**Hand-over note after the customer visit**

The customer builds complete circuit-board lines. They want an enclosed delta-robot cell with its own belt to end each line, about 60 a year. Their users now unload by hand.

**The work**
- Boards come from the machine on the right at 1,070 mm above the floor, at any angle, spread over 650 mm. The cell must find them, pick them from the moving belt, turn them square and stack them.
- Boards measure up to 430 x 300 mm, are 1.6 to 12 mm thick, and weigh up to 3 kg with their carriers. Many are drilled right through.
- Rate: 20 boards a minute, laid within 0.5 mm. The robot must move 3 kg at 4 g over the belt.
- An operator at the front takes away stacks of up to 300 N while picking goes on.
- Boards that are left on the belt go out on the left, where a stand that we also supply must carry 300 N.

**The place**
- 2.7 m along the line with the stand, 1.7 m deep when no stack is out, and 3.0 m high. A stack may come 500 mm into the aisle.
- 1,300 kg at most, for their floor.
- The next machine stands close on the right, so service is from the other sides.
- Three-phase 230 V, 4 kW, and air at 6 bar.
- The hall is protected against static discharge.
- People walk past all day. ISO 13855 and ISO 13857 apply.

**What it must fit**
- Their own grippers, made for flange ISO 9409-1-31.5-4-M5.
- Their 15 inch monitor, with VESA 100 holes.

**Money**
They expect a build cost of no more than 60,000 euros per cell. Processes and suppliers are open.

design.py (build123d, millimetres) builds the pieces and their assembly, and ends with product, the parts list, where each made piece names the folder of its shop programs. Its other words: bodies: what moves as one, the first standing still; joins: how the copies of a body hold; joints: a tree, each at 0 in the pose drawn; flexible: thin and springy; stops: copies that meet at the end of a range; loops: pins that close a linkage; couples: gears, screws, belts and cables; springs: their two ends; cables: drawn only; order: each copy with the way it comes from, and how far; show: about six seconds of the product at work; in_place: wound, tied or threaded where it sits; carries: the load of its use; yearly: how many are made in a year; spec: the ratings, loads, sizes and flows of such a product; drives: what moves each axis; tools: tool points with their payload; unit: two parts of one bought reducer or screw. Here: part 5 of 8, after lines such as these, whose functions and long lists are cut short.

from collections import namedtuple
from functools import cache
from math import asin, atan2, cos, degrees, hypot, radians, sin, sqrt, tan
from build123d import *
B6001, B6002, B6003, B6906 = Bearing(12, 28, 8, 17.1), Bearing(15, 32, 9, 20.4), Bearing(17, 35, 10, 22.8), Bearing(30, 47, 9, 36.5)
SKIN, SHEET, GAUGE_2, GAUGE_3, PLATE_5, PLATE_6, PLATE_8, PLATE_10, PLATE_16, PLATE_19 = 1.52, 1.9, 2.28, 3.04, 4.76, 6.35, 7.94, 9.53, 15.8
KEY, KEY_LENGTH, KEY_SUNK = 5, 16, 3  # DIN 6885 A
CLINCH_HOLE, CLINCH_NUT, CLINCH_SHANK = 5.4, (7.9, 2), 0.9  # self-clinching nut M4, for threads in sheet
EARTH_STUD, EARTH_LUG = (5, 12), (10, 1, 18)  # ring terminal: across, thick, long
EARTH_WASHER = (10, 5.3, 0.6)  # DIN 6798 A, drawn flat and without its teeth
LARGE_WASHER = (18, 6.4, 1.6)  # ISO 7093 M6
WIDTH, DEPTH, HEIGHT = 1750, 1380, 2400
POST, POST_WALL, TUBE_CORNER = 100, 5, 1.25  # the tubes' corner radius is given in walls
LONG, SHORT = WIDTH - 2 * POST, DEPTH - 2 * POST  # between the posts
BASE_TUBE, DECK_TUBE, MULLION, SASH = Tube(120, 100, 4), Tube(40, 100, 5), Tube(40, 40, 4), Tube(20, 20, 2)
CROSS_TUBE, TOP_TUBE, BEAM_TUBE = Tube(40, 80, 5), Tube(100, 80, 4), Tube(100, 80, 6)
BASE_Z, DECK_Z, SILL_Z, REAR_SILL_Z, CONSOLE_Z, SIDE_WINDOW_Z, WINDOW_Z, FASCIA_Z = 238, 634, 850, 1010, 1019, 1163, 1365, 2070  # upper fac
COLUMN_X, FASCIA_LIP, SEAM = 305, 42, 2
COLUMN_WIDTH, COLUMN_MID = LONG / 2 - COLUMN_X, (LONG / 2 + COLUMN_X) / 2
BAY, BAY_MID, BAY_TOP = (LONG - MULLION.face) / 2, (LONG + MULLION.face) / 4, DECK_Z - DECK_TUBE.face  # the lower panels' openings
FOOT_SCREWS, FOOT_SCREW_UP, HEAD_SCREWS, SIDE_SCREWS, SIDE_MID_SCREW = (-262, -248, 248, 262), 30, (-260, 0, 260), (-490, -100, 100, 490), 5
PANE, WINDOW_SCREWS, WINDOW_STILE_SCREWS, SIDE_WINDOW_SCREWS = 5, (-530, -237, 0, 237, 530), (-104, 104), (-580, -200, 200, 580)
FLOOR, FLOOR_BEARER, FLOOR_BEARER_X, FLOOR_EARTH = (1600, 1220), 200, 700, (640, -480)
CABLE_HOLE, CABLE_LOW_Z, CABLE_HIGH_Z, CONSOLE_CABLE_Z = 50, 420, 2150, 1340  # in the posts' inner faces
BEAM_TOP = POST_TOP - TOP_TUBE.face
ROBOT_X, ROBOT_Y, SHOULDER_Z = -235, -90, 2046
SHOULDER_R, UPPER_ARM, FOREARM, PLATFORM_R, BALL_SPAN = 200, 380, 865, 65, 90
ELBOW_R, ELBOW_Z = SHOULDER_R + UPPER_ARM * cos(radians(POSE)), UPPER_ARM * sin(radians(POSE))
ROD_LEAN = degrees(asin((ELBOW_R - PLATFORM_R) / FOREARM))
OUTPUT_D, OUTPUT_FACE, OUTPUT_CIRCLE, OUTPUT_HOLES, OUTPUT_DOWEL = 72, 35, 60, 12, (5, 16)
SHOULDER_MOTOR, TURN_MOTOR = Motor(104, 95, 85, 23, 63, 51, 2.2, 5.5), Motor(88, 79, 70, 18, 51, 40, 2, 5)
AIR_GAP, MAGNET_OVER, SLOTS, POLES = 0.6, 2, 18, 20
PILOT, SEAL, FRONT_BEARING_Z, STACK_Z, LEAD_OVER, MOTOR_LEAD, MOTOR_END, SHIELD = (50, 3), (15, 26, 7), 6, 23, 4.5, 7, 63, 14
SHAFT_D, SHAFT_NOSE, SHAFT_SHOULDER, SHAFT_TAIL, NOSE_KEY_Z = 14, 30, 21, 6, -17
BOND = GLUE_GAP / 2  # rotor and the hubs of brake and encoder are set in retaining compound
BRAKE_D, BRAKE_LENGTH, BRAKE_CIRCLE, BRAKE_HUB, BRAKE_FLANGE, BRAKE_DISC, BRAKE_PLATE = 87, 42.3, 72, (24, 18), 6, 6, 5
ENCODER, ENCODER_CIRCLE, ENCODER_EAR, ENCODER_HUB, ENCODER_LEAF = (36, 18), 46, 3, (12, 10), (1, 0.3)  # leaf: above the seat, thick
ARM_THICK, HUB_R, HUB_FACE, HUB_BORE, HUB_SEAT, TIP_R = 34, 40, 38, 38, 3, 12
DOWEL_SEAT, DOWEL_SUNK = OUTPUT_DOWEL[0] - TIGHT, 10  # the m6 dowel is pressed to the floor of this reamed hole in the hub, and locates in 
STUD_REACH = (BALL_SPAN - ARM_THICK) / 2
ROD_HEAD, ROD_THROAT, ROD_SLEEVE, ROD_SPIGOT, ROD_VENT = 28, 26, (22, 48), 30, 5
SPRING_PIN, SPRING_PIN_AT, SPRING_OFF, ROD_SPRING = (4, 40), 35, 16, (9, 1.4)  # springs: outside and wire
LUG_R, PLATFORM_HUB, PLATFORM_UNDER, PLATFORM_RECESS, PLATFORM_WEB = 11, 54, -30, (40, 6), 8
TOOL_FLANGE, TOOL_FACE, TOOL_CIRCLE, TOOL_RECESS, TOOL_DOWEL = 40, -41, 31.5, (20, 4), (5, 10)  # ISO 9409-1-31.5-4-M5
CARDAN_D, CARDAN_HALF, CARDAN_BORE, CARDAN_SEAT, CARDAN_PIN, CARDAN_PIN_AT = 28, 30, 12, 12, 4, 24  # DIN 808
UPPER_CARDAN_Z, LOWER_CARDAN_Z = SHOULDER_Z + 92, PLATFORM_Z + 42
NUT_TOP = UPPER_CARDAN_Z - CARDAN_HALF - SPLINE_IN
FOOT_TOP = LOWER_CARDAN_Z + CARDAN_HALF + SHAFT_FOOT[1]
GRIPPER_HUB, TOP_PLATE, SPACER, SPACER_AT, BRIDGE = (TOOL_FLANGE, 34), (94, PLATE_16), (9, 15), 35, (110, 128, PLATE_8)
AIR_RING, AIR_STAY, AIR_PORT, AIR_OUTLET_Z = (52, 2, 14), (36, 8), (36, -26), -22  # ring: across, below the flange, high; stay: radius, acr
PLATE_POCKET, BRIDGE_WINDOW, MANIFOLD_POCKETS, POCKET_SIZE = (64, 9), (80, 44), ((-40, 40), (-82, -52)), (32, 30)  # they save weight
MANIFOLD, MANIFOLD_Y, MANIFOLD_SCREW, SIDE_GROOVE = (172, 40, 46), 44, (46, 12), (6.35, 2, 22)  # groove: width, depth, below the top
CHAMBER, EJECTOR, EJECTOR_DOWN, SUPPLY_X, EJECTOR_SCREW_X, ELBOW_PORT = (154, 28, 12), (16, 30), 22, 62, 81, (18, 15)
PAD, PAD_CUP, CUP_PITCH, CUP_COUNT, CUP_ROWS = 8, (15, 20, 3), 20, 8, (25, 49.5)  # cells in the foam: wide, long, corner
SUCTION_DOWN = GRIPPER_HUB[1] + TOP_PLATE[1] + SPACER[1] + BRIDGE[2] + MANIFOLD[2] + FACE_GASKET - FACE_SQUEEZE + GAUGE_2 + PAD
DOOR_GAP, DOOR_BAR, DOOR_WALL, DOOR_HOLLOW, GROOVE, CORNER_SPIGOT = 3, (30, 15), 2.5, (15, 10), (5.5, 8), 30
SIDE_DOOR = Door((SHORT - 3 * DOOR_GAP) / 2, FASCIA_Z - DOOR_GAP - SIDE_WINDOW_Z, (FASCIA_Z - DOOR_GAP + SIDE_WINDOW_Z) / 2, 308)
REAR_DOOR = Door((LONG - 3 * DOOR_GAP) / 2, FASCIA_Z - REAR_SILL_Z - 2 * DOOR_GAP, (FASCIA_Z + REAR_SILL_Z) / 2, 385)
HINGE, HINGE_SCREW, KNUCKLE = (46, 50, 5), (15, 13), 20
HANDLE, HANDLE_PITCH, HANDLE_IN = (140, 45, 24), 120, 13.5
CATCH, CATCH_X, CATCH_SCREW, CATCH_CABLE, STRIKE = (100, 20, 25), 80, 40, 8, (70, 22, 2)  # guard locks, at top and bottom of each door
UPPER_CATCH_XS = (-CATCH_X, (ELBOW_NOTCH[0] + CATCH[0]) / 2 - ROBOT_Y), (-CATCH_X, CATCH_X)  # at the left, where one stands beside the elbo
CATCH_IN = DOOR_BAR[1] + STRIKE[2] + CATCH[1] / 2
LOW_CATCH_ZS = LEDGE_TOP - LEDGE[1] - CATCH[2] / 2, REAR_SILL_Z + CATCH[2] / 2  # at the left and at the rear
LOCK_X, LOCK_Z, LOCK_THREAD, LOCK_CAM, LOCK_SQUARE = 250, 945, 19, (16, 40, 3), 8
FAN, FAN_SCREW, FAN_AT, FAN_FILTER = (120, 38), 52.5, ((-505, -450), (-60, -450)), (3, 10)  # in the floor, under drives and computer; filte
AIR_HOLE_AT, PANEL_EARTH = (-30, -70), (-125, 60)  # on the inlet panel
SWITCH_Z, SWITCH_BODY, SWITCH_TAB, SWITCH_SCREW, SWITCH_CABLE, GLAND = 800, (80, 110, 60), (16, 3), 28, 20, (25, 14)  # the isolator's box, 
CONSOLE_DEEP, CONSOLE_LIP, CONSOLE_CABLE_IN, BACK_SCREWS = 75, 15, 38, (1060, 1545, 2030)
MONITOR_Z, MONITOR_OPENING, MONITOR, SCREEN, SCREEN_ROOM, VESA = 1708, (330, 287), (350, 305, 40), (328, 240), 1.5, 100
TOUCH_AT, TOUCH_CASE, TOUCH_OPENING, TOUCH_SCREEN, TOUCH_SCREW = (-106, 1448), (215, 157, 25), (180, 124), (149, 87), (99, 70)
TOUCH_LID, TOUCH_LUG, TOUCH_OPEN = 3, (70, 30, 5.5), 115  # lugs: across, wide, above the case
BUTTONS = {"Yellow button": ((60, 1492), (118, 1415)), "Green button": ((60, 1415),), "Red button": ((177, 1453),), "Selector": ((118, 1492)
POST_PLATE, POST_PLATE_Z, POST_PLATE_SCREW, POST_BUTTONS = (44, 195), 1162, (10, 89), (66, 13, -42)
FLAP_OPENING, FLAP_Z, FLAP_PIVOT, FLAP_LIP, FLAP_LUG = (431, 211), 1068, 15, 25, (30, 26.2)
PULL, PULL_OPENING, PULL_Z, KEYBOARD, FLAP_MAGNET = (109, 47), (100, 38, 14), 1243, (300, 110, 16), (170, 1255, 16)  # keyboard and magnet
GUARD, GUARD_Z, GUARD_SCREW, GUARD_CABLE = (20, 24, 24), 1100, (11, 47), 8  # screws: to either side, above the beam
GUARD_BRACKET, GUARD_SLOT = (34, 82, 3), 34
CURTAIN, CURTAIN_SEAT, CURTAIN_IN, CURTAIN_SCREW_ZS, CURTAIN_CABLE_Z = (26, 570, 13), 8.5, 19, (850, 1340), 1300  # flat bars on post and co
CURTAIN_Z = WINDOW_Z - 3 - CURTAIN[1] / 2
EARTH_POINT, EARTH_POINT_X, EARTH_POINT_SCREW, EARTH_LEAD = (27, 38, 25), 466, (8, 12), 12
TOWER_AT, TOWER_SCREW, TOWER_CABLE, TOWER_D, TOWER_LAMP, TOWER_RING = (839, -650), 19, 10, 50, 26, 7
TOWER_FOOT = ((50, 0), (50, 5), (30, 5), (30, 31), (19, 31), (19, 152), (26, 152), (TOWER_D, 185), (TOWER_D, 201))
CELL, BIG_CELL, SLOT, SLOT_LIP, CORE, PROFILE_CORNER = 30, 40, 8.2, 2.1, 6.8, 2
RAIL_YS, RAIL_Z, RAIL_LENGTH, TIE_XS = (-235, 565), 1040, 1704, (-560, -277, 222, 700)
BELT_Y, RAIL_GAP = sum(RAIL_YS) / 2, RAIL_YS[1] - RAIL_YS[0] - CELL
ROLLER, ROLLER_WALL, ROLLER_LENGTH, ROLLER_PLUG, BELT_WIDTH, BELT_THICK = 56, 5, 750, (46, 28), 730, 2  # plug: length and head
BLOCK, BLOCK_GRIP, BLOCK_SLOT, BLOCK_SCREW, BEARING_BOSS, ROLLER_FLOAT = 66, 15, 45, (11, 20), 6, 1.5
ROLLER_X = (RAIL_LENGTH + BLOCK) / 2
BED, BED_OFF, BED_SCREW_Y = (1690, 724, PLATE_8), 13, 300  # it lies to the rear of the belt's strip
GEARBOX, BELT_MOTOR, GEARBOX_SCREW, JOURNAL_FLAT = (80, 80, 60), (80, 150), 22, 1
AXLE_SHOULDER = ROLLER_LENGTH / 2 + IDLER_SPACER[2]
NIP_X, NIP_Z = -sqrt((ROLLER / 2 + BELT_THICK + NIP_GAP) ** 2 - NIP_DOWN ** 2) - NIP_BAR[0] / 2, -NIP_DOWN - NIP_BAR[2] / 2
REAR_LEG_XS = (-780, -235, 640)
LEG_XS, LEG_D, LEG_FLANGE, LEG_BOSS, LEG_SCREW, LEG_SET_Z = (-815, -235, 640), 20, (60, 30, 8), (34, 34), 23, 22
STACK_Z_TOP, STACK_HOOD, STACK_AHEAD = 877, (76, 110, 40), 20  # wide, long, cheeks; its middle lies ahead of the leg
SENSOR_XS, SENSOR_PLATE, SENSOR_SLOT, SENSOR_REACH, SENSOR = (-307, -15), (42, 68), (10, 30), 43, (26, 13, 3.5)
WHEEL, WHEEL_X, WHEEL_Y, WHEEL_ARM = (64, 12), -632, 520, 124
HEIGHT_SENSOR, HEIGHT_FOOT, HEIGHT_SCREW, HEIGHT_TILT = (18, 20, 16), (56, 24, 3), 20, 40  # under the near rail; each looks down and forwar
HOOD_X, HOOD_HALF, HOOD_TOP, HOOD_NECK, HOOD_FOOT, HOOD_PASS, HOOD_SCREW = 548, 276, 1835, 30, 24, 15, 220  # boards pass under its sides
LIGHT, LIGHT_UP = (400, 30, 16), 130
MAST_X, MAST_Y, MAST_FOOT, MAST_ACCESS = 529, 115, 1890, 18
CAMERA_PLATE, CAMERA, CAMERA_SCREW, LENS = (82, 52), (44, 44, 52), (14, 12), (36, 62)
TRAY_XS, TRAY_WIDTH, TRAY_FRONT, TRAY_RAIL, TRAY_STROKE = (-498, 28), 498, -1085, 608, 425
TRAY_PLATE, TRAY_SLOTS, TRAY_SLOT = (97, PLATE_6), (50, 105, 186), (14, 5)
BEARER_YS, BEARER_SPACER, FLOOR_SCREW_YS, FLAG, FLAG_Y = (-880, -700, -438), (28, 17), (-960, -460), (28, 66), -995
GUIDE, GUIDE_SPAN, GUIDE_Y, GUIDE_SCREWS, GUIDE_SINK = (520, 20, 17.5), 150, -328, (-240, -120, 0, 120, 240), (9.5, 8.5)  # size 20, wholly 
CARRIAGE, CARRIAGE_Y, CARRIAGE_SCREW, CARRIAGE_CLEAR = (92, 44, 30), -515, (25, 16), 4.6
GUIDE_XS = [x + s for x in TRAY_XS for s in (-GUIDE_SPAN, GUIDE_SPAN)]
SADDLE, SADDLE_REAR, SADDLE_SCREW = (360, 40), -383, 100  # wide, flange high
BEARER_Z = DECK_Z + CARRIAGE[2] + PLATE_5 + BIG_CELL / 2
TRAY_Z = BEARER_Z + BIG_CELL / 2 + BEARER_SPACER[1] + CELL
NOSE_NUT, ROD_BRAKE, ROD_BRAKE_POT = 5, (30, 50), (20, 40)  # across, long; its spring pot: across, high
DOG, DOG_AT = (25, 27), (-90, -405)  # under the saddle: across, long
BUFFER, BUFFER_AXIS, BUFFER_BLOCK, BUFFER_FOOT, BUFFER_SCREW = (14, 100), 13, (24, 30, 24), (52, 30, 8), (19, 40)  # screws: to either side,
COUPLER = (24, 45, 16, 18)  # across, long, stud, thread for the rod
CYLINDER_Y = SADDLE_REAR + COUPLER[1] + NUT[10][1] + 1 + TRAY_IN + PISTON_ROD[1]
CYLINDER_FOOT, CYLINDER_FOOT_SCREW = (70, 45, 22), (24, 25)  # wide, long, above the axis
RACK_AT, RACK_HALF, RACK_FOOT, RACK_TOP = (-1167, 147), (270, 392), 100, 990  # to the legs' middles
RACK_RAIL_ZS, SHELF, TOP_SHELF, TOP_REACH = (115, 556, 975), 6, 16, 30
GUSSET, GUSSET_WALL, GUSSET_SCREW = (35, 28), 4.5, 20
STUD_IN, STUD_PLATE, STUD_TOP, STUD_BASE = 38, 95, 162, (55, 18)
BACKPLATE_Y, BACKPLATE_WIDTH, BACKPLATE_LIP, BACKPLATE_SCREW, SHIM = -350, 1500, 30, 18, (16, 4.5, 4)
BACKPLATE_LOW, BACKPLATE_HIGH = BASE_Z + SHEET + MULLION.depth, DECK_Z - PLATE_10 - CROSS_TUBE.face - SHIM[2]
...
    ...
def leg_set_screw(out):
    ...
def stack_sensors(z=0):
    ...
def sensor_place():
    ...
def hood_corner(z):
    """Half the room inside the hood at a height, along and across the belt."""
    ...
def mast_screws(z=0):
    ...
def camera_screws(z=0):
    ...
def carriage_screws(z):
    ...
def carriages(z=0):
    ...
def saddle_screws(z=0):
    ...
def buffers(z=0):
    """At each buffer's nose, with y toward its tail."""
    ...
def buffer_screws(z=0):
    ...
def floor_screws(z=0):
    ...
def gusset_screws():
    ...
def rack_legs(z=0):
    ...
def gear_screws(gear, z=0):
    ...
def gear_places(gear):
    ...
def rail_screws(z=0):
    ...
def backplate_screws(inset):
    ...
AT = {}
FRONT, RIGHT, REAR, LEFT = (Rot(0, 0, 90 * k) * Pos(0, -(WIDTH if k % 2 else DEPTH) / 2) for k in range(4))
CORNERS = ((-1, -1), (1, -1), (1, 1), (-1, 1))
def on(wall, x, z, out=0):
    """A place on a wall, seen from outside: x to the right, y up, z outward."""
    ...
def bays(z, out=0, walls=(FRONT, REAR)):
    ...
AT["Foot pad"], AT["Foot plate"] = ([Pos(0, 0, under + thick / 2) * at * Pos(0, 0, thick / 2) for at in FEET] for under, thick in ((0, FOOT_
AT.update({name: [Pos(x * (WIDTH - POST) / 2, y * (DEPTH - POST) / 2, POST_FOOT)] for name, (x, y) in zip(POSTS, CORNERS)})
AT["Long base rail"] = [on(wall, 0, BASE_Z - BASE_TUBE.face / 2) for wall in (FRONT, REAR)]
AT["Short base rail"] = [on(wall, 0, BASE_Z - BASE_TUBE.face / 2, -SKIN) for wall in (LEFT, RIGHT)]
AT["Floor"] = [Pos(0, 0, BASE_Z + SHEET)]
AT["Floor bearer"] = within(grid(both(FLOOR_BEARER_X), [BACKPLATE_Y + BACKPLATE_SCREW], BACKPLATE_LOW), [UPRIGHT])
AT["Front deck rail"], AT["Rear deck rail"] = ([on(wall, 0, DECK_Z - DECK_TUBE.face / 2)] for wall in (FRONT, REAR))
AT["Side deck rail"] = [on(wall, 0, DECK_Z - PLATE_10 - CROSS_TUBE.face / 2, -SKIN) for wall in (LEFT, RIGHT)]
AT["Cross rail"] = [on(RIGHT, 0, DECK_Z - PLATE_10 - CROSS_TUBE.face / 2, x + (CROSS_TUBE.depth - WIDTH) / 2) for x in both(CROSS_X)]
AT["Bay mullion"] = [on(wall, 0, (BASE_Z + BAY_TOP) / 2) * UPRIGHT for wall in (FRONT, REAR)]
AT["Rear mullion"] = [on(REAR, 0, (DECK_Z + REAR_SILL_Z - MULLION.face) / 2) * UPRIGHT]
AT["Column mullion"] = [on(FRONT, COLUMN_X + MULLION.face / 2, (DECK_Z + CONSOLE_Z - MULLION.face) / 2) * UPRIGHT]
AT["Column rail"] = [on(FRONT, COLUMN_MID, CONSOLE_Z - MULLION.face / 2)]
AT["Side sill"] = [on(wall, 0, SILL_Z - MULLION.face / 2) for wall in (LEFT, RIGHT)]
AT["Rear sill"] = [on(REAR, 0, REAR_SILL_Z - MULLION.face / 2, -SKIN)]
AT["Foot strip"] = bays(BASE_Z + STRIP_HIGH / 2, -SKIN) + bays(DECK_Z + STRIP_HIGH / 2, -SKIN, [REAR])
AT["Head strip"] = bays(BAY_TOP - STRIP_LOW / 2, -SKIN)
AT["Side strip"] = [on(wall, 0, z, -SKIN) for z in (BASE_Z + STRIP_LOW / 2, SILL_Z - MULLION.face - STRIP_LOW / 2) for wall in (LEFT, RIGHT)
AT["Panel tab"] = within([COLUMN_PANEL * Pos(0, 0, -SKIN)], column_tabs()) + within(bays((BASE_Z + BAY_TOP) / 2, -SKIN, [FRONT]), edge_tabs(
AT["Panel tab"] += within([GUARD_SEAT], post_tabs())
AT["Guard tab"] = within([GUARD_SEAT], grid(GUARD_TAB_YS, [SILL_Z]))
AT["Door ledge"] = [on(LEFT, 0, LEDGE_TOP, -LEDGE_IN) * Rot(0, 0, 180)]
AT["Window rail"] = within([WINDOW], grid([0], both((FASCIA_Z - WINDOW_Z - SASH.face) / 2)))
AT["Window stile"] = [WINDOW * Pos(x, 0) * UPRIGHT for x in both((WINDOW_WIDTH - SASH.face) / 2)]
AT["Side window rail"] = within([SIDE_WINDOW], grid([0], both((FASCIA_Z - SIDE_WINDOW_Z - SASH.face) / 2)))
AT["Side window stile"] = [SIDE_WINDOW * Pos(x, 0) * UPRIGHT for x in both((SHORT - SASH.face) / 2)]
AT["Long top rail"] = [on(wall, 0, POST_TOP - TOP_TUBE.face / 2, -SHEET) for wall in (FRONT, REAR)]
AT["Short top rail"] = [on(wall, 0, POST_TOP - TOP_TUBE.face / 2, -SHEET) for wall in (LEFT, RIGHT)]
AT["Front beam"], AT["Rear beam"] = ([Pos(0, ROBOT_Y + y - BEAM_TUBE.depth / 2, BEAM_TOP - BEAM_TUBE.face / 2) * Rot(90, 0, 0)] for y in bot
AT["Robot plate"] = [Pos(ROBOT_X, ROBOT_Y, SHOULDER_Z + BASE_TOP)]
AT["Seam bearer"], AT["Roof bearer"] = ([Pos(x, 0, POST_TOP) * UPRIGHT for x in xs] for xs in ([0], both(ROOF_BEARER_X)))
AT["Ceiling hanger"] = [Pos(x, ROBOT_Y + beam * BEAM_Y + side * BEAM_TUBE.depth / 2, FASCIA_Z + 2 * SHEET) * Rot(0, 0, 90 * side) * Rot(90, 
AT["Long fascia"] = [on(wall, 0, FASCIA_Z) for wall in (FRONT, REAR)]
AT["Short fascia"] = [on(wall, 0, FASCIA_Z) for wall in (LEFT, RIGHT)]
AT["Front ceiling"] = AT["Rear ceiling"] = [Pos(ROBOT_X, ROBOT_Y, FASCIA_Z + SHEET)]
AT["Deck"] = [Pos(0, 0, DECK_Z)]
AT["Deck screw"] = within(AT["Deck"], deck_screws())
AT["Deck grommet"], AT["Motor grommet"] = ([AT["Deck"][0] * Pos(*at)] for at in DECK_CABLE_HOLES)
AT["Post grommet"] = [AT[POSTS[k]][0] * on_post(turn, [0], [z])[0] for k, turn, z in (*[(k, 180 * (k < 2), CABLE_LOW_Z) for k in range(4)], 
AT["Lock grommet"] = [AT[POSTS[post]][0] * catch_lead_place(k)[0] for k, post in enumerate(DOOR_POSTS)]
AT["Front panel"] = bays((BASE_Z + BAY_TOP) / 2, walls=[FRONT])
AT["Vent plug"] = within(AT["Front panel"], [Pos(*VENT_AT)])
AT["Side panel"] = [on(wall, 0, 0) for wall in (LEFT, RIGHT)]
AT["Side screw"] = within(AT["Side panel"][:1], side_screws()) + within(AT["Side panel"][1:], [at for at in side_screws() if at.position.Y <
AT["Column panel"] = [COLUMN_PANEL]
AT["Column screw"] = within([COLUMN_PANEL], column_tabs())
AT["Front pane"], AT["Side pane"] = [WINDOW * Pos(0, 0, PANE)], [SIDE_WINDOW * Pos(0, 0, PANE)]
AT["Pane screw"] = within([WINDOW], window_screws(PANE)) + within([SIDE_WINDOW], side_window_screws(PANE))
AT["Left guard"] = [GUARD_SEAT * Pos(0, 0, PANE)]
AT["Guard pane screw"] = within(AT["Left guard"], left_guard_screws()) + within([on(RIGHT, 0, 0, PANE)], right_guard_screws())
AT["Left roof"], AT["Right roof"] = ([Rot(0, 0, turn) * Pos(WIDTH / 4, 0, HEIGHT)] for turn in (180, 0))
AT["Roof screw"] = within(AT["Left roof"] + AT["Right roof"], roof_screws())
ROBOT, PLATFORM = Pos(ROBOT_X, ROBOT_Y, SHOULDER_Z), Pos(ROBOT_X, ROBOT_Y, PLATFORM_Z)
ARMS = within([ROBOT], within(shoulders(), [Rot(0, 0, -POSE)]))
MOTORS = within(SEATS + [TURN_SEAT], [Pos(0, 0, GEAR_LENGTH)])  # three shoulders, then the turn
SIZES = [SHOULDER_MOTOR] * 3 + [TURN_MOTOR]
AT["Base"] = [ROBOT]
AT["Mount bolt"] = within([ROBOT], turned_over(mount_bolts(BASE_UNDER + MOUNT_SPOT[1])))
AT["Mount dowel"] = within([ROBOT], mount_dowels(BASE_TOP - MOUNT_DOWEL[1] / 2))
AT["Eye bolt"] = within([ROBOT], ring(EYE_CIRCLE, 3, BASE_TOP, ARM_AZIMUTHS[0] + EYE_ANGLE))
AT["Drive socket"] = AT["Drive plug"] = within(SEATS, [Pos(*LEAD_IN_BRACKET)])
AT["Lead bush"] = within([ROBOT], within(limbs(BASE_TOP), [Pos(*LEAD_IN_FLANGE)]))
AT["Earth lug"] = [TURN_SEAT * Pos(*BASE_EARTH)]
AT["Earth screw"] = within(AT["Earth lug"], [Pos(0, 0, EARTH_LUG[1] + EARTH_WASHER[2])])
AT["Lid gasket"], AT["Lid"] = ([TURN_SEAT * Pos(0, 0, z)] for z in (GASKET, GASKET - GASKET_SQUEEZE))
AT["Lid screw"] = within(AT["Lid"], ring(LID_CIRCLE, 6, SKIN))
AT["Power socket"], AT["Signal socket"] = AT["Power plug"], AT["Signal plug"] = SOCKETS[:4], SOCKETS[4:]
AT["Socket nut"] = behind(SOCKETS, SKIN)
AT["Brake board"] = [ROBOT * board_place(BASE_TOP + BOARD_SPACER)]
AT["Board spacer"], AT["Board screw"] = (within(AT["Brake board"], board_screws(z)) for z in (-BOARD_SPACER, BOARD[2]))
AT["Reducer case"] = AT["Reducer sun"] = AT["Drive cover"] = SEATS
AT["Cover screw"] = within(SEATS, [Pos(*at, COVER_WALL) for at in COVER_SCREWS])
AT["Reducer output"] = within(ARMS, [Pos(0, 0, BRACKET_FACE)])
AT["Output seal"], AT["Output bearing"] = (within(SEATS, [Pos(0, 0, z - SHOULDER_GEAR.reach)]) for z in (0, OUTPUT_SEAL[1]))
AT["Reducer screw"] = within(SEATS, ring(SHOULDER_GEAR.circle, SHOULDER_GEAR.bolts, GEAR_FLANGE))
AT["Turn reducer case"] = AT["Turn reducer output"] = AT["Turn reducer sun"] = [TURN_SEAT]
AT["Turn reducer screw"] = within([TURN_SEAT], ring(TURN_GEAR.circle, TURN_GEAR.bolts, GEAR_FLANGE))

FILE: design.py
for who, motor, frames in (("Shoulder", SHOULDER_MOTOR, MOTORS[:3]), ("Turn", TURN_MOTOR, MOTORS[3:])):
    AT[f"{who} motor housing"], AT[f"{who} motor shaft"] = within(frames, [Rot(0, 0, 90 * (motor is SHOULDER_MOTOR))]), frames  # the shoulders' leads point up
    AT[f"{who} motor shield"] = within(frames, [Pos(0, 0, MOTOR_END)])
    AT[f"{who} stator"] = within(frames, [Pos(0, 0, STACK_Z)])
    AT[f"{who} winding"] = within(frames, [Pos(0, 0, STACK_Z) * OVER, Pos(0, 0, STACK_Z + motor.stack)])
    AT[f"{who} rotor"] = within(frames, [Pos(0, 0, STACK_Z - MAGNET_OVER)])
AT["Motor bearing inner"] = AT["Motor bearing outer"] = within(MOTORS, [Pos(0, 0, FRONT_BEARING_Z), Pos(0, 0, MOTOR_END)])
AT["Preload spring"] = within(MOTORS, [Pos(0, 0, MOTOR_END + B6003.width)])
AT["Shaft seal"] = within(MOTORS, [Pos(0, 0, SEAL[2] - PILOT[1]) * OVER])
AT["Nose key"] = within(MOTORS, [spot((SHAFT_D / 2 - KEY_SUNK, 0, NOSE_KEY_Z), (1, 0, 0), (0, 0, 1))])
AT["Brake key"] = within(MOTORS[:3], [spot((SHAFT_D / 2 - KEY_SUNK, 0, key_heights(SHOULDER_MOTOR)[1]), (1, 0, 0), (0, 0, 1))])
AT["Tie screw"] = [frame * at for frame, motor in zip(MOTORS, SIZES) for at in ties(motor, MOTOR_END + SHIELD)]
AT["Brake body"] = AT["Brake armature"] = AT["Brake disc"] = within(MOTORS[:3], [Pos(0, 0, MOTOR_END + SHIELD)])
AT["Encoder plate"] = within(MOTORS[:3], [Pos(0, 0, encoder_z(SHOULDER_MOTOR))])
AT["Brake screw"] = within(AT["Encoder plate"], ring(BRAKE_CIRCLE, 3))
AT["Encoder"] = within(AT["Encoder plate"], [Rot(0, 0, 90)]) + [MOTORS[3] * Pos(0, 0, encoder_z(TURN_MOTOR))]
AT["Encoder hub"] = AT["Encoder"]
AT["Encoder screw"] = within(AT["Encoder"], ring(ENCODER_CIRCLE, 2, ENCODER_EAR))
AT["Upper arm"] = ARMS
AT["Arm dowel"], AT["Arm screw"] = within(ARMS, arm_holes(OUTPUT_FACE - DOWEL_SUNK)[0]), within(ARMS, turned_over(arm_holes(HUB_SEAT)[1]))
# each rod's frame: at its upper ball, z up the rod, x away from the arm
RODS = within([ROBOT], within(limbs(), [Pos(ELBOW_R, s * BALL_SPAN / 2, ELBOW_Z) * Rot(0, ROD_LEAN, 0) * Rot(0, 0, 90 * s) for s in SIDES]))
AT["Rod end"] = within(RODS, [Pos(), Pos(0, 0, -FOREARM) * OVER])
AT["Ball cup"] = within(AT["Rod end"], [Rot(0, 90, 0)])
AT["Ball stud"] = within(AT["Ball cup"], [Pos(0, 0, -STUD_REACH)])
AT["Forearm tube"] = within(RODS, [Pos(0, 0, ROD_SLEEVE[1] - FOREARM)])
AT["Spring pin"] = within(AT["Rod end"], [spot((0, 0, -SPRING_PIN_AT), (0, 1, 0))])
AT["Rod spring"] = within(RODS[::2], [spot((-SPRING_PIN[0] / 2, y, z), (-1, 0, 0)) for z in (-SPRING_PIN_AT, SPRING_PIN_AT - FOREARM) for y in both(SPRING_OFF)])
AT["Platform"] = AT["Spindle"] = [PLATFORM]
AT["Spindle bearing inner"] = AT["Spindle bearing outer"] = within([PLATFORM], [Pos(0, 0, PLATFORM_UNDER), Pos(0, 0, PLATFORM_RECESS[1] - B6002.width)])
AT["Spindle nut"], AT["Spindle sleeve"] = ([PLATFORM * Pos(0, 0, z)] for z in (PLATFORM_RECESS[1], PLATFORM_UNDER + B6002.width))
AT["Cardan cross"] = [Pos(ROBOT_X, ROBOT_Y, z) for z in (UPPER_CARDAN_Z, LOWER_CARDAN_Z)]
AT["Cardan yoke"] = [AT["Cardan cross"][0], AT["Cardan cross"][0] * Rot(0, 0, 90) * OVER, AT["Cardan cross"][1] * Rot(0, 0, 90), AT["Cardan cross"][1] * OVER]
AT["Cardan pin"] = within(AT["Cardan yoke"], [spot((-CARDAN_D / 2, 0, CARDAN_PIN_AT), (1, 0, 0))])
AT["Spline shaft"] = [AT["Cardan cross"][0] * Pos(0, 0, -CARDAN_HALF)]
AT["Spline nut"] = AT["Nut housing"] = [Pos(ROBOT_X, ROBOT_Y, NUT_TOP)]
AT["Spline screw"] = within(AT["Nut housing"], [spline_screw()])
AT["Shaft tube"], AT["Shaft foot"] = [Pos(ROBOT_X, ROBOT_Y, FOOT_TOP)], [AT["Cardan cross"][1] * Pos(0, 0, CARDAN_HALF)]
TOOL = PLATFORM * Pos(0, 0, TOOL_FACE)
AT["Air rotor"], AT["Air ring"], AT["Tool dowel"] = [TOOL], [TOOL * limbs()[0]], [TOOL * Pos(TOOL_CIRCLE / 2, 0, -TOOL_DOWEL[1] / 2)]
AT["Air stay"], AT["Stay screw"] = (within(AT["Air ring"], [Pos(AIR_STAY[0], 0, z)]) for z in (-AIR_RING[1], LUG_R - TOOL_FACE))
AT["Gripper plate"] = [TOOL * Pos(0, 0, -GRIPPER_HUB[1])]
AT["Tool screw"] = within(AT["Gripper plate"], turned_over(ring(TOOL_CIRCLE, 4, PLATE_POCKET[1] - TOP_PLATE[1], 45)))
AT["Spacer screw"] = within(AT["Gripper plate"], spacers())
AT["Gripper bridge"] = [AT["Gripper plate"][0] * Pos(0, 0, -TOP_PLATE[1] - SPACER[1])]
AT["Gripper spacer"], AT["Bridge screw"] = within(AT["Gripper bridge"], spacers()), within(AT["Gripper bridge"], bridge_screws())
AT["Manifold"] = within(AT["Gripper bridge"], grid([0], both(MANIFOLD_Y), -BRIDGE[2]))
AT["Ejector"] = within(AT["Manifold"], [Pos(MANIFOLD[0] / 2, 0, -EJECTOR_DOWN)])
AT["Ejector screw"] = within(AT["Manifold"], [Pos(EJECTOR_SCREW_X, 0, (EJECTOR[0] - BOND) / 2 - EJECTOR_DOWN + SCREWS["Ejector screw"][2])])
AT["Air elbow"] = within(AT["Manifold"], [Pos(SUPPLY_X, 0)])
AT["Vacuum switch"], AT["Manifold gasket"] = within(AT["Manifold"], [vacuum_port()]), within(AT["Manifold"], [Pos(0, 0, -MANIFOLD[2])])
AT["Orifice plate"], AT["Suction pad"] = ([TOOL * Pos(0, 0, z - SUCTION_DOWN)] for z in (PAD + GAUGE_2, PAD))
AT["Face screw"] = within(AT["Suction pad"], turned_over(within(grid([0], both(MANIFOLD_Y)), face_screws_under())))

DOORS = [(door, on(wall, s * (door.width + DOOR_GAP) / 2, door.middle) * Rot(0, 0, 90 + 90 * s)) for door, wall in ((SIDE_DOOR, LEFT), (REAR_DOOR, REAR)) for s in SIDES]  # hinges at -x
DOOR_NAMES = ("left rear door", "left front door", "rear right door", "rear left door")
for who, doors in (("Side", DOORS[:2]), ("Rear", DOORS[2:])):
    half_x, half_y = (doors[0][0].width - DOOR_BAR[0]) / 2, (doors[0][0].height - DOOR_BAR[0]) / 2
    frames = [frame for door, frame in doors]
    AT[f"{who} door rail"] = within(frames, [Pos(0, -half_y), Pos(0, half_y) * Rot(0, 0, 180)])
    AT[f"{who} hinge stile"], AT[f"{who} handle stile"] = (within(frames, [Pos(s * half_x, 0) * Rot(0, 0, 90 * s)]) for s in SIDES)
    AT[f"{who} door pane"] = within(frames, [Pos(0, 0, (PANE - DOOR_BAR[1]) / 2)])
    AT.setdefault("Door corner", []).extend(within(frames, [Pos(x * half_x, y * half_y) * Rot(0, 0, 90 * k) for k, (x, y) in enumerate(CORNERS)]))
AT["Post leaf"] = AT["Door leaf"] = [frame * Pos(-(door.width + DOOR_GAP) / 2, y) for door, frame in DOORS for y in both(door.hinge)]
AT["Post hinge screw"], AT["Door hinge screw"] = (within(AT["Post leaf"], grid([x], both(HINGE_SCREW[1]), HINGE[2])) for x in both(HINGE_SCREW[0]))
AT["Door handle"] = [frame * Pos(door.width / 2 - HANDLE_IN, 0) for door, frame in DOORS]
AT["Handle screw"] = within(AT["Door handle"], turned_over(grid([0], both(HANDLE_PITCH / 2), -DOOR_BAR[1])))
AT["Door switch"] = [wall * Pos(x, CATCH_IN, FASCIA_Z) for wall, xs in zip((LEFT, REAR), UPPER_CATCH_XS) for x in xs]
AT["Door switch"] += [wall * Pos(x, CATCH_IN, z) * turn * Pos(0, 0, CATCH[2] / 2) for wall, z, turn in zip((LEFT, REAR), LOW_CATCH_ZS, (Pos(), OVER)) for x in both(CATCH_X)]
AT["Catch screw"] = within(AT["Door switch"], turned_over(grid(both(CATCH_SCREW), [0], -CATCH[2])))
AT["Catch nut"] = behind(AT["Catch screw"][:8], CATCH[2] + SHEET)
AT["Door strike"] = [on(wall, x, FASCIA_Z - DOOR_GAP - STRIKE[1] / 2 - 1, -DOOR_BAR[1]) for wall, xs in zip((LEFT, REAR), UPPER_CATCH_XS) for x in xs]
AT["Door strike"] += [on(wall, x, door.middle - door.height / 2 + STRIKE[1] / 2 + 1, -DOOR_BAR[1]) for wall, door in ((LEFT, SIDE_DOOR), (REAR, REAR_DOOR)) for x in both(CATCH_X)]
AT["Rear panel"] = bays(0, walls=[REAR])
AT["Panel lock"] = within(AT["Rear panel"], grid(both(LOCK_X), [LOCK_Z]))
AT["Lock nut"], AT["Lock cam"] = within(AT["Panel lock"], [Pos(0, 0, -SKIN) * OVER]), within(AT["Panel lock"], [Pos(0, 0, -SKIN - MULLION.depth)])
AT["Cam screw"] = within(AT["Panel lock"], [lock_thread()])
AT["Inlet panel"], AT["Fan panel"] = ([at] for at in bays((BASE_Z + BAY_TOP) / 2, walls=[REAR]))

AT["Bay screw"] = within(bays((BASE_Z + BAY_TOP) / 2), bay_screws()) + within(AT["Rear panel"], grid(FOOT_SCREWS, [DECK_Z + FOOT_SCREW_UP])) + within(AT["Front panel"], edge_tabs())
AT["Cabinet fan"] = within(AT["Floor"], turned_over([Pos(*at) for at in FAN_AT]))
AT["Fan filter"] = within(AT["Cabinet fan"], [Pos(0, 0, SHEET)])
AT["Fan screw"] = within(AT["Fan filter"], fan_screws(FAN_FILTER[0]))
AT.update({name: within(AT["Inlet panel"], gear_places(gear)) for name, gear in ON_PANEL.items()})
AT["Air gear screw"] = [at for name, gear in ON_PANEL.items() for at in within(AT[name], gear_screws(gear, GEAR_TAB[1]))]
AT["Air gear nut"], AT["Air grommet"] = behind(AT["Air gear screw"], GEAR_TAB[1] + SKIN), [AT["Inlet panel"][0] * Pos(*AIR_HOLE_AT)]
AT["Switch grommet"] = within(AT["Rear right post"], switch_place())
AT["Main switch"] = AT["Switch front"] = AT["Switch knob"] = within(AT["Switch grommet"], [Pos(0, 0, SWITCH_BODY[2])])
AT["Switch screw"], AT["Mains gland"] = within(AT["Switch grommet"], switch_screws(SWITCH_TAB[1])), within(AT["Main switch"], [gland_place()])

CONSOLE = on(FRONT, COLUMN_MID, 0)
AT["Console"], AT["Console back"] = [CONSOLE], [CONSOLE * Pos(0, 0, -CONSOLE_DEEP)]
AT["Back screw"] = within([CONSOLE], turned_over(back_screws(-CONSOLE_DEEP - SHEET)))
AT["Monitor"] = [CONSOLE * Pos(0, MONITOR_Z, -SHEET - 0.5)]
AT["Monitor screen"] = [AT["Monitor"][0] * Pos(0, (MONITOR_OPENING[1] - SCREEN[1]) / 2)]
AT["Monitor screw"] = within([CONSOLE * Pos(0, MONITOR_Z)], turned_over(vesa(-CONSOLE_DEEP - SHEET)))
AT["Touch panel"] = [CONSOLE * Pos(*TOUCH_AT)]
AT["Touch screen"], AT["Touch lid"] = [AT["Touch panel"][0] * Pos(0, 0, TOUCH_CASE[2] - 8)], [AT["Touch panel"][0] * lid_pivot() * Rot(-TOUCH_OPEN, 0, 0)]
AT["Touch screw"] = within(AT["Touch panel"], turned_over(touch_screws(-SHEET)))
AT["Button plate"] = [on(FRONT, x, POST_PLATE_Z, SHEET) for x in both((WIDTH - POST) / 2)]
AT["Plate screw"] = within(AT["Button plate"], plate_screws())
AT.update({name: [CONSOLE * Pos(*at) for at in places] for name, places in BUTTONS.items()})
ON_POSTS = ("Selector", "Yellow button", "Stop button")
for name, z in zip(ON_POSTS, POST_BUTTONS):
    AT[name] += within(AT["Button plate"], [Pos(0, z)])
AT["Button nut"] = within([CONSOLE * Pos(*at) for places in BUTTONS.values() for at in places] + within(AT["Button plate"], grid([0], POST_BUTTONS)), [Pos(0, 0, -SHEET) * OVER])
FLAP = CONSOLE * Pos(0, FLAP_Z + FLAP_PIVOT)
AT["Keyboard flap"], AT["Flap pull"] = [FLAP], [CONSOLE * Pos(0, PULL_Z)]
AT["Flap pivot"] = [FLAP * spot((s * FLAP_OPENING[0] / 2, 0, -FLAP_PIVOT), (-s, 0, 0), (0, 1, 0)) for s in SIDES]
AT["Flap lug"] = AT["Friction washer"] = AT["Flap pivot"]
AT["Flap nut"] = within([FLAP], flap_stops())
AT["Flap stop"] = within(AT["Flap nut"], [Pos(0, 0, CLINCH_NUT[1] + 1)])
AT["Keyboard"] = [FLAP * Pos(0, KEYBOARD[1] / 2 + FLAP_PIVOT, -SHEET)]
AT["Flap magnet"] = [CONSOLE * Pos(*FLAP_MAGNET[:2], -CONSOLE_DEEP)]
AT["Magnet screw"] = [AT["Flap magnet"][0] * Pos(0, 0, -SHEET) * OVER]
AT["Guard sensor"] = [spot((x, (POST - DEPTH) / 2, GUARD_Z), (s, 0, 0), (0, s, 0)) for x, s in ((-LONG / 2, 1), (COLUMN_X, -1))]
AT["Guard screw"] = within(AT["Guard sensor"], guard_screws(GUARD_BRACKET[2]))
AT["Console nut"] = behind(AT["Back screw"], 2 * SHEET) + behind(AT["Guard screw"][2:], GUARD_BRACKET[2] + SHEET)
AT["Console grommet"] = [CONSOLE * spot((COLUMN_WIDTH / 2 - SHEET, CONSOLE_CABLE_Z, -CONSOLE_CABLE_IN), (-1, 0, 0))]
AT["Light curtain"] = [spot((x, CURTAIN_IN - DEPTH / 2, CURTAIN_Z), (s, 0, 0), (0, s, 0)) for x, s in ((-LONG / 2, 1), (COLUMN_X, -1))]
AT["Curtain screw"] = within(AT["Light curtain"], curtain_screws(CURTAIN_SEAT))
AT["Curtain nut"] = behind(AT["Curtain screw"][3:], CURTAIN_SEAT + SHEET)
AT["Release box"] = within(AT["Front left post"], release_place())
AT["Release button"], AT["Release screw"] = within(AT["Release box"], release_buttons()), within(AT["Release box"], release_screws(GEAR_TAB[1]))
AT["Earth point"] = [on(FRONT, EARTH_POINT_X, DECK_Z - DECK_TUBE.face / 2)]
AT["Lead sleeve"] = within(AT["Earth point"], [OVER])
AT["Earth point screw"] = within(AT["Earth point"], earth_screws(6))
AT["Tower foot"] = [Pos(*TOWER_AT, HEIGHT)]
AT["Tower screw"] = within(AT["Tower foot"], grid(both(TOWER_SCREW), [0], TOWER_FOOT[1][1]))
AT["Tower nut"] = behind(AT["Tower screw"], TOWER_FOOT[1][1] + SHEET)
TIERS = within(AT["Tower foot"], [Pos(0, 0, TOWER_FOOT[-1][1] + k * (TOWER_LAMP + TOWER_RING)) for k in range(3)])
AT["Green lamp"], AT["Yellow lamp"], AT["Red lamp"] = ([at] for at in TIERS)
AT["Tower ring"], AT["Tower cap"] = within(TIERS[:2], [Pos(0, 0, TOWER_LAMP)]), [TIERS[2] * Pos(0, 0, TOWER_LAMP)]

def slot_fixings(screw, nut, places, thick):
    """Screws through so much metal into nuts in a slot; the places lie on the profile's face, with x along the slot."""
    AT[screw], AT[nut] = within(places, [Pos(0, 0, thick)]), within(places, [Pos(0, 0, -SLOT_LIP)])


CONVEYOR, ALONG_Y, BELT_TOP = Pos(0, BELT_Y, RAIL_Z), Rot(0, 0, 90), RAIL_Z + CELL
AT["Conveyor rail"] = [Pos(0, y, RAIL_Z) for y in RAIL_YS]
AT["Conveyor tie"] = [CONVEYOR * Pos(x, 0) * ALONG_Y for x in TIE_XS]
AT["Tie bolt"] = [CONVEYOR * spot((x, s * (RAIL_GAP / 2 + CELL), 0), (0, s, 0)) for s in SIDES for x in TIE_XS]
AT["End block"] = within(AT["Conveyor rail"], [Rot(0, 0, 180) * Pos(RAIL_LENGTH / 2, 0)])
AT["Bearing block"] = [rail * Pos(RAIL_LENGTH / 2, 0) * Rot(turn, 0, 0) for rail, turn in zip(AT["Conveyor rail"], (0, 180))]
AT["Block screw"] = within(AT["Bearing block"] + AT["End block"], block_screws(BLOCK_GRIP))
AT["Tension screw"] = within(AT["End block"], [spot((BLOCK - 7, 0, 0), (1, 0, 0))])
AT["Slider bed"] = [CONVEYOR * Pos(0, 0, BIG_CELL / 2 + BED[2])]
slot_fixings("Bed screw", "Bed nut", within([CONVEYOR], within(bed_screws(BIG_CELL / 2), [ALONG_Y])), BED[2])
IDLER_ENDS, DRIVE_ENDS = ([CONVEYOR * spot((x, s * ROLLER_LENGTH / 2, 0), (0, s, 0), (1, 0, 0)) for s in SIDES] for x in both(ROLLER_X))
AT["Roller tube"] = [ends[0] * Pos(0, 0, -ROLLER_PLUG[1]) * OVER for ends in (IDLER_ENDS, DRIVE_ENDS)]
AT["Idler plug"] = AT["Idler spacer"] = IDLER_ENDS
AT["Idler axle"] = [IDLER_ENDS[0] * Pos(0, 0, -ROLLER_LENGTH / 2)]
AT["Front journal"], AT["Rear journal"] = ([end] for end in DRIVE_ENDS)
AT["Idler bearing inner"] = AT["Idler bearing outer"] = within(IDLER_ENDS, [Pos(0, 0, -B6906.width)])
AT["Nip cheek"] = [CONVEYOR * Pos(-ROLLER_X, y, 0) * Rot(90, 0, 0) for y in (-AXLE_SHOULDER - GAUGE_3, AXLE_SHOULDER)]
AT["Nip bar"] = [CONVEYOR * Pos(NIP_X - ROLLER_X, 0, NIP_Z)]
AT["Nip screw"] = within(AT["Nip bar"], within(nip_screws(), [Pos(0, 0, GAUGE_3)]))
AT["Roller bearing inner"] = AT["Roller bearing outer"] = [end * Pos(0, 0, journal_shoulder(driven)) for end, driven in zip(DRIVE_ENDS, (True, False))]
AT["Belt"] = [CONVEYOR]
AT["Gear motor"] = AT["Gear motor hub"] = [DRIVE_ENDS[0] * Pos(0, 0, (RAIL_GAP - ROLLER_LENGTH) / 2 + CELL)]
AT["Gearbox screw"] = within(AT["Gear motor"], grid(both(GEARBOX_SCREW), [0], GEARBOX[2]))
AT["Conveyor leg"] = leg_feet(DECK_Z)
AT["Stack hood"] = [Pos(LEG_XS[1], RAIL_YS[0], STACK_Z_TOP), Pos(REAR_LEG_XS[2], RAIL_YS[1], STACK_Z_TOP) * Rot(0, 0, 180)]
HOOD_FLANGES = within(AT["Stack hood"], [Pos(0, 0, -GAUGE_3) * OVER])
LEG_TOPS = turned_over(leg_feet(RAIL_Z - CELL, 0))
AT["Leg flange"] = [*LEG_TOPS, HOOD_FLANGES[0], *AT["Conveyor leg"], HOOD_FLANGES[1]]
AT["Leg set screw"] = within(AT["Leg flange"], [leg_set_screw(LEG_D / 2 + SCREWS["Leg set screw"][2])])
slot_fixings("Leg top screw", "Leg nut", within(LEG_TOPS, grid(both(LEG_SCREW), [0])), LEG_FLANGE[2])
AT["Leg foot screw"] = within(AT["Conveyor leg"], grid(both(LEG_SCREW), [0], LEG_FLANGE[2]))
AT["Stack screw"] = within(HOOD_FLANGES, grid(both(LEG_SCREW), [0], LEG_FLANGE[2]))
AT["Stack nut"] = behind(AT["Stack screw"], GAUGE_3 + LEG_FLANGE[2])
AT["Sensor bracket"] = [Pos(x, y + s * (CELL / 2 + SHEET), RAIL_Z) * Rot(0, 0, 90 + 90 * s) * Rot(90, 0, 0) for y, s in zip(RAIL_YS, SIDES) for x in SENSOR_XS]
slot_fixings("Bracket screw", "Bracket nut", within(AT["Sensor bracket"], grid(both(SENSOR_SLOT[0]), [-CELL / 2], -SHEET)), SHEET)
AT["Sensor screw"], AT["Stack sensor screw"] = within(AT["Sensor bracket"], [sensor_place()]), within(AT["Stack hood"][:1], stack_sensors())
AT["Board sensor"], AT["Flat sensor"] = within(AT["Sensor screw"], [Pos(0, 0, -SHEET)]), within(AT["Stack sensor screw"], [Pos(0, 0, -GAUGE_3)])
AT["Height sensor"] = turned_over(grid(TRAY_XS, RAIL_YS[:1], RAIL_Z - CELL))
slot_fixings("Height sensor screw", "Height sensor nut", within(AT["Height sensor"], grid(both(HEIGHT_SCREW), [0])), HEIGHT_FOOT[2])
AT["Wheel arm"] = [Pos(WHEEL_X - WHEEL_ARM, RAIL_YS[1], BELT_TOP)]
AT["Measuring wheel"] = [spot((WHEEL_X, WHEEL_Y, BELT_TOP + WHEEL[0] / 2), (0, 1, 0))]
slot_fixings("Wheel screw", "Wheel nut", within(AT["Wheel arm"], grid(both(20), [0])), 4)
HOOD = [Pos(HOOD_X, BELT_Y, BELT_TOP) * Rot(0, 0, turn) for turn in (0, 180)]
AT["Hood front"] = HOOD
AT["Hood side"] = within(HOOD, [Pos(hood_corner(HOOD_PASS)[0], 0, HOOD_PASS) * ALONG_Y * Rot(degrees(atan2(HOOD_TOP - BELT_TOP, HOOD_HALF - HOOD_NECK)), 0, 0)])
AT["Light bar"] = within(AT["Hood side"], [Pos(0, LIGHT_UP)])
slot_fixings("Hood screw", "Hood nut", within(HOOD, grid(both(HOOD_SCREW), [-(RAIL_GAP + CELL) / 2])), SKIN)
AT["Camera mast"] = [Pos(MAST_X, MAST_Y, (MAST_FOOT + BEAM_TOP - BEAM_TUBE.face) / 2) * Rot(0, -90, 0)]
AT["Mast screw"] = [Pos(MAST_X, MAST_Y, BEAM_TOP - BEAM_TUBE.face + BEAM_TUBE.wall)]
AT["Camera plate"] = [spot((MAST_X + (CAMERA_PLATE[0] - BIG_CELL) / 2, MAST_Y + BIG_CELL / 2 + PLATE_8, MAST_FOOT + CAMERA_PLATE[1] / 2), (0, 1, 0), (-1, 0, 0))]
slot_fixings("Camera plate screw", "Camera nut", within(AT["Camera plate"], within(mast_screws(-PLATE_8), [ALONG_Y])), PLATE_8)
AT["Camera"] = AT["Lens"] = [Pos(HOOD_X, MAST_Y + BIG_CELL / 2 + PLATE_8 + CAMERA[1] / 2, MAST_FOOT)]
AT["Camera screw"] = within(AT["Camera plate"], turned_over(camera_screws(-PLATE_8)))

TRAYS, TRAY_SIDES = grid(TRAY_XS, [0]), both((TRAY_WIDTH - CELL) / 2)
AT["Guide rail"] = within(grid(GUIDE_XS, [GUIDE_Y], DECK_Z), [ALONG_Y])
AT["Guide screw"] = within(AT["Guide rail"], grid(GUIDE_SCREWS, [0], GUIDE[2] - GUIDE_SINK[1]))
AT["Guide carriage"] = within(TRAYS, carriages(DECK_Z))
AT["Carriage screw"] = within(AT["Guide carriage"], carriage_screws(CARRIAGE[2] + PLATE_5))
AT["Tray saddle"] = within(TRAYS, [Pos(0, 0, BEARER_Z - BIG_CELL / 2)])
slot_fixings("Saddle screw", "Saddle nut", within(AT["Tray saddle"], turned_over(saddle_screws())), PLATE_5)
AT["Tray bearer"] = within(TRAYS, grid([0], BEARER_YS, BEARER_Z))
AT["Bearer spacer"] = within(TRAYS, grid(TRAY_SIDES, BEARER_YS, BEARER_Z + BIG_CELL / 2))
slot_fixings("Bearer screw", "Bearer nut", within(AT["Bearer spacer"], [Pos(0, 0, BEARER_SPACER[1]) * ALONG_Y * OVER]), BEARER_SPACER[1] + BIG_CELL + LARGE_WASHER[2])
AT["Bearer washer"] = within(AT["Bearer screw"], [Pos(0, 0, -LARGE_WASHER[2])])
AT["Tray rail"] = within(TRAYS, [Pos(x, TRAY_FRONT + TRAY_PLATE[1] + BLOCK + TRAY_RAIL / 2, TRAY_Z) * Rot(0, 0, -90) for x in TRAY_SIDES])
TRAY_BLOCKS = within(AT["Tray rail"], [Pos(TRAY_RAIL / 2, 0)])
AT["End block"] = AT["End block"] + TRAY_BLOCKS
AT["Tray block screw"], AT["Tray plate screw"] = within(TRAY_BLOCKS, block_screws(BLOCK_GRIP)), within(TRAY_BLOCKS, face_screws(BLOCK + TRAY_PLATE[1]))
AT["Tray plate"] = within(TRAYS, [Pos(0, TRAY_FRONT, TRAY_Z) * Rot(90, 0, 0)])
AT["Tray floor"] = within(TRAYS, [Pos(0, 0, TRAY_Z + CELL + GAUGE_3)])
slot_fixings("Floor screw", "Floor nut", within(TRAYS, within(floor_screws(TRAY_Z + CELL), [ALONG_Y])), GAUGE_3)
AT["Tray flag"] = within(TRAYS, [spot((-TRAY_WIDTH / 2 - GAUGE_3, FLAG_Y, TRAY_Z - 5), (-1, 0, 0), (0, -1, 0))])
slot_fixings("Flag screw", "Flag nut", within(AT["Tray flag"], [Pos(0, CELL / 2 + 5, -GAUGE_3)]), GAUGE_3)

AT["Cylinder barrel"] = AT["Piston rod"] = within(TRAYS, [spot((0, CYLINDER_Y, BEARER_Z), (0, -1, 0), (0, 0, 1))])
AT["Nose nut"] = within(AT["Cylinder barrel"], [Pos(0, 0, PLATE_5)])
AT["Rod brake"] = within(AT["Nose nut"], [Pos(0, 0, NOSE_NUT)])
AT["Dog screw"], AT["Tray dog"] = (within(AT["Tray saddle"], [Pos(*DOG_AT, z)]) for z in (0, -PLATE_5))
AT["Tray buffer"] = buffers(DECK_Z)
AT["Buffer screw"] = within(AT["Tray buffer"], buffer_screws(BUFFER_FOOT[2]))
AT["Rod coupler"] = within(TRAYS, [spot((0, SADDLE_REAR, BEARER_Z), (0, 1, 0))])
AT["Rod nut"] = within(AT["Rod coupler"], [Pos(0, 0, COUPLER[1]), Pos(0, 0, -PLATE_5) * OVER])
AT["Cylinder foot"] = within(TRAYS, [Pos(0, CYLINDER_Y, DECK_Z)])
AT["Cylinder screw"] = within(AT["Cylinder foot"], grid(both(CYLINDER_FOOT_SCREW[0]), [CYLINDER_FOOT_SCREW[1]], PLATE_5))

RACK = Pos(*RACK_AT)
RACK_CORNERS = [RACK * Pos(x * RACK_HALF[0], y * RACK_HALF[1]) * Rot(0, 0, 90 * k) for k, (x, y) in enumerate(CORNERS)]  # x and y run along the rails
AT["Rack leg"] = within(RACK_CORNERS, [Pos(0, 0, (RACK_FOOT + RACK_TOP) / 2) * Rot(0, -90, 0)])
AT["Short rack rail"] = [RACK * Pos(0, y, z) for z in RACK_RAIL_ZS for y in both(RACK_HALF[1])]
AT["Long rack rail"] = [RACK * Pos(x, 0, z) * ALONG_Y for z in RACK_RAIL_ZS for x in both(RACK_HALF[0])]
AT["Gusset"] = [corner * Rot(0, 0, turn) * Pos(CELL / 2, 0, z) * Rot(flip, 0, 0) * Pos(0, 0, CELL / 2)
                for z, flip in zip(RACK_RAIL_ZS, (0, 180, 180)) for corner in RACK_CORNERS for turn in (0, 90)]
slot_fixings("Gusset screw", "Gusset nut", within(AT["Gusset"], gusset_screws()), GUSSET_WALL)
AT["Rack shelf"], AT["Rack top"] = [RACK * Pos(0, 0, RACK_RAIL_ZS[1] + CELL / 2 + SHELF)], [RACK * Pos(0, 0, RACK_TOP + TOP_SHELF)]
AT["Top screw"] = within(AT["Rack top"], rack_legs())
AT["Stud plate"] = within(RACK_CORNERS, [Pos(0, 0, RACK_FOOT)])
AT["Stud plate screw"] = within(AT["Stud plate"], [Pos(0, 0, -PLATE_10) * OVER])
AT["Foot base"] = AT["Foot stud"] = within(RACK_CORNERS, [Pos(STUD_IN, STUD_IN)])
AT["Stud nut"] = within(AT["Foot stud"], [Pos(0, 0, RACK_FOOT)])

BACKPLATE = Pos(0, BACKPLATE_Y, (BACKPLATE_LOW + BACKPLATE_HIGH) / 2) * Rot(90, 0, 0)
AT["Backplate"], AT["Backplate screw"] = [BACKPLATE], within([BACKPLATE], backplate_screws(SHEET))
AT["Backplate shim"] = behind(AT["Backplate screw"][2:], SHEET)
AT.update({name: within([BACKPLATE], gear_places(gear)) for name, gear in {**ON_PLATE, **ON_RAIL}.items()})
AT["Gear screw"] = [at for name, gear in ON_PLATE.items() for at in within(AT[name], gear_screws(gear, GEAR_TAB[1]))]
AT["DIN rail"], AT["Rail screw"] = [BACKPLATE * Pos(DIN_RAIL_X, ON_RAIL["Breaker"].y)], within([BACKPLATE], rail_screws(1))
AT["Backplate nut"] = behind(AT["Gear screw"], GEAR_TAB[1] + SHEET) + behind(AT["Rail screw"], 1 + SHEET)
EARTHS = [(AT["Floor"][0] * Pos(*FLOOR_EARTH), SHEET), (BACKPLATE * Pos(*PLATE_EARTH), SHEET), (AT["Inlet panel"][0] * Pos(*PANEL_EARTH, -SKIN) * OVER, SKIN)]
AT["Earth stud"], AT["Earth nut"] = [at * Pos(0, 0, -thick) for at, thick in EARTHS], [at * Pos(0, 0, EARTH_LUG[1] + EARTH_WASHER[2]) for at, thick in EARTHS]
AT["Earth lug"] = AT["Earth lug"] + [at for at, thick in EARTHS]
AT["Earth washer"] = within(AT["Earth lug"], [Pos(0, 0, EARTH_LUG[1])])

if __name__ == "__main__":
    assembly = Compound(children=[
        *[at * make_foot_pad() for at in AT["Foot pad"]],  # Foot pad
        *[at * make_foot_plate() for at in AT["Foot plate"]],  # Foot plate
        AT["Front left post"][0] * make_front_left_post(),  # Front left post-1
        AT["Front right post"][0] * make_front_right_post(),  # Front right post-1
        AT["Rear right post"][0] * make_rear_right_post(),  # Rear right post-1
        AT["Rear left post"][0] * make_rear_left_post(),  # Rear left post-1
        *[at * make_long_base_rail() for at in AT["Long base rail"]],  # Long base rail
        *[at * make_short_base_rail() for at in AT["Short base rail"]],  # Short base rail
        AT["Floor"][0] * make_floor(),  # Floor-1
        *[at * make_floor_bearer() for at in AT["Floor bearer"]],  # Floor bearer
        AT["Front deck rail"][0] * make_front_deck_rail(),  # Front deck rail-1
        AT["Rear deck rail"][0] * make_rear_deck_rail(),  # Rear deck rail-1
        *[at * make_side_deck_rail() for at in AT["Side deck rail"]],  # Side deck rail
        *[at * make_cross_rail() for at in AT["Cross rail"]],  # Cross rail
        *[at * make_bay_mullion() for at in AT["Bay mullion"]],  # Bay mullion
        AT["Rear mullion"][0] * make_rear_mullion(),  # Rear mullion-1
        AT["Column mullion"][0] * make_column_mullion(),  # Column mullion-1
        AT["Column rail"][0] * make_column_rail(),  # Column rail-1
        *[at * make_side_sill() for at in AT["Side sill"]],  # Side sill
        AT["Rear sill"][0] * make_rear_sill(),  # Rear sill-1
        AT["Door ledge"][0] * make_door_ledge(),  # Door ledge-1
        *[at * make_guard_tab() for at in AT["Guard tab"]],  # Guard tab
        *[at * make_foot_strip() for at in AT["Foot strip"]],  # Foot strip
        *[at * make_head_strip() for at in AT["Head strip"]],  # Head strip
        *[at * make_side_strip() for at in AT["Side strip"]],  # Side strip
        *[at * make_panel_tab() for at in AT["Panel tab"]],  # Panel tab
        *[at * make_window_rail() for at in AT["Window rail"]],  # Window rail
        *[at * make_window_stile() for at in AT["Window stile"]],  # Window stile
        *[at * make_side_window_rail() for at in AT["Side window rail"]],  # Side window rail
        *[at * make_side_window_stile() for at in AT["Side window stile"]],  # Side window stile
        *[at * make_long_top_rail() for at in AT["Long top rail"]],  # Long top rail
        *[at * make_short_top_rail() for at in AT["Short top rail"]],  # Short top rail
        AT["Front beam"][0] * make_front_beam(),  # Front beam-1
        AT["Rear beam"][0] * make_rear_beam(),  # Rear beam-1
        AT["Robot plate"][0] * make_robot_plate(),  # Robot plate-1
        *[at * make_long_fascia() for at in AT["Long fascia"]],  # Long fascia
        *[at * make_short_fascia() for at in AT["Short fascia"]],  # Short fascia
        AT["Front ceiling"][0] * make_front_ceiling(),  # Front ceiling-1
        AT["Rear ceiling"][0] * make_rear_ceiling(),  # Rear ceiling-1
        *[at * make_ceiling_hanger() for at in AT["Ceiling hanger"]],  # Ceiling hanger
        AT["Seam bearer"][0] * make_seam_bearer(),  # Seam bearer-1
        *[at * make_roof_bearer() for at in AT["Roof bearer"]],  # Roof bearer
        AT["Deck"][0] * make_deck(),  # Deck-1
        *[at * make_screw("Deck screw") for at in AT["Deck screw"]],  # Deck screw
        AT["Deck grommet"][0] * make_deck_grommet(0),  # Deck grommet-1
        AT["Motor grommet"][0] * make_deck_grommet(1),  # Motor grommet-1
        *[at * make_grommet(CABLE_HOLE, POST_WALL) for at in AT["Post grommet"]],  # Post grommet
        *[at * make_grommet(CATCH_CABLE, POST_WALL) for at in AT["Lock grommet"]],  # Lock grommet
        *[at * make_front_panel() for at in AT["Front panel"]],  # Front panel
        *[at * make_vent_plug() for at in AT["Vent plug"]],  # Vent plug
        *[at * make_side_panel() for at in AT["Side panel"]],  # Side panel
        *[at * make_screw("Side screw") for at in AT["Side screw"]],  # Side screw
        AT["Column panel"][0] * make_column_panel(),  # Column panel-1
        *[at * make_screw("Column screw") for at in AT["Column screw"]],  # Column screw
        AT["Front pane"][0] * make_front_pane(),  # Front pane-1
        AT["Side pane"][0] * make_side_pane(),  # Side pane-1
        *[at * make_screw("Pane screw") for at in AT["Pane screw"]],  # Pane screw
        AT["Left guard"][0] * make_left_guard(),  # Left guard-1
        *[at * make_screw("Guard pane screw") for at in AT["Guard pane screw"]],  # Guard pane screw
        AT["Left roof"][0] * make_left_roof(),  # Left roof-1
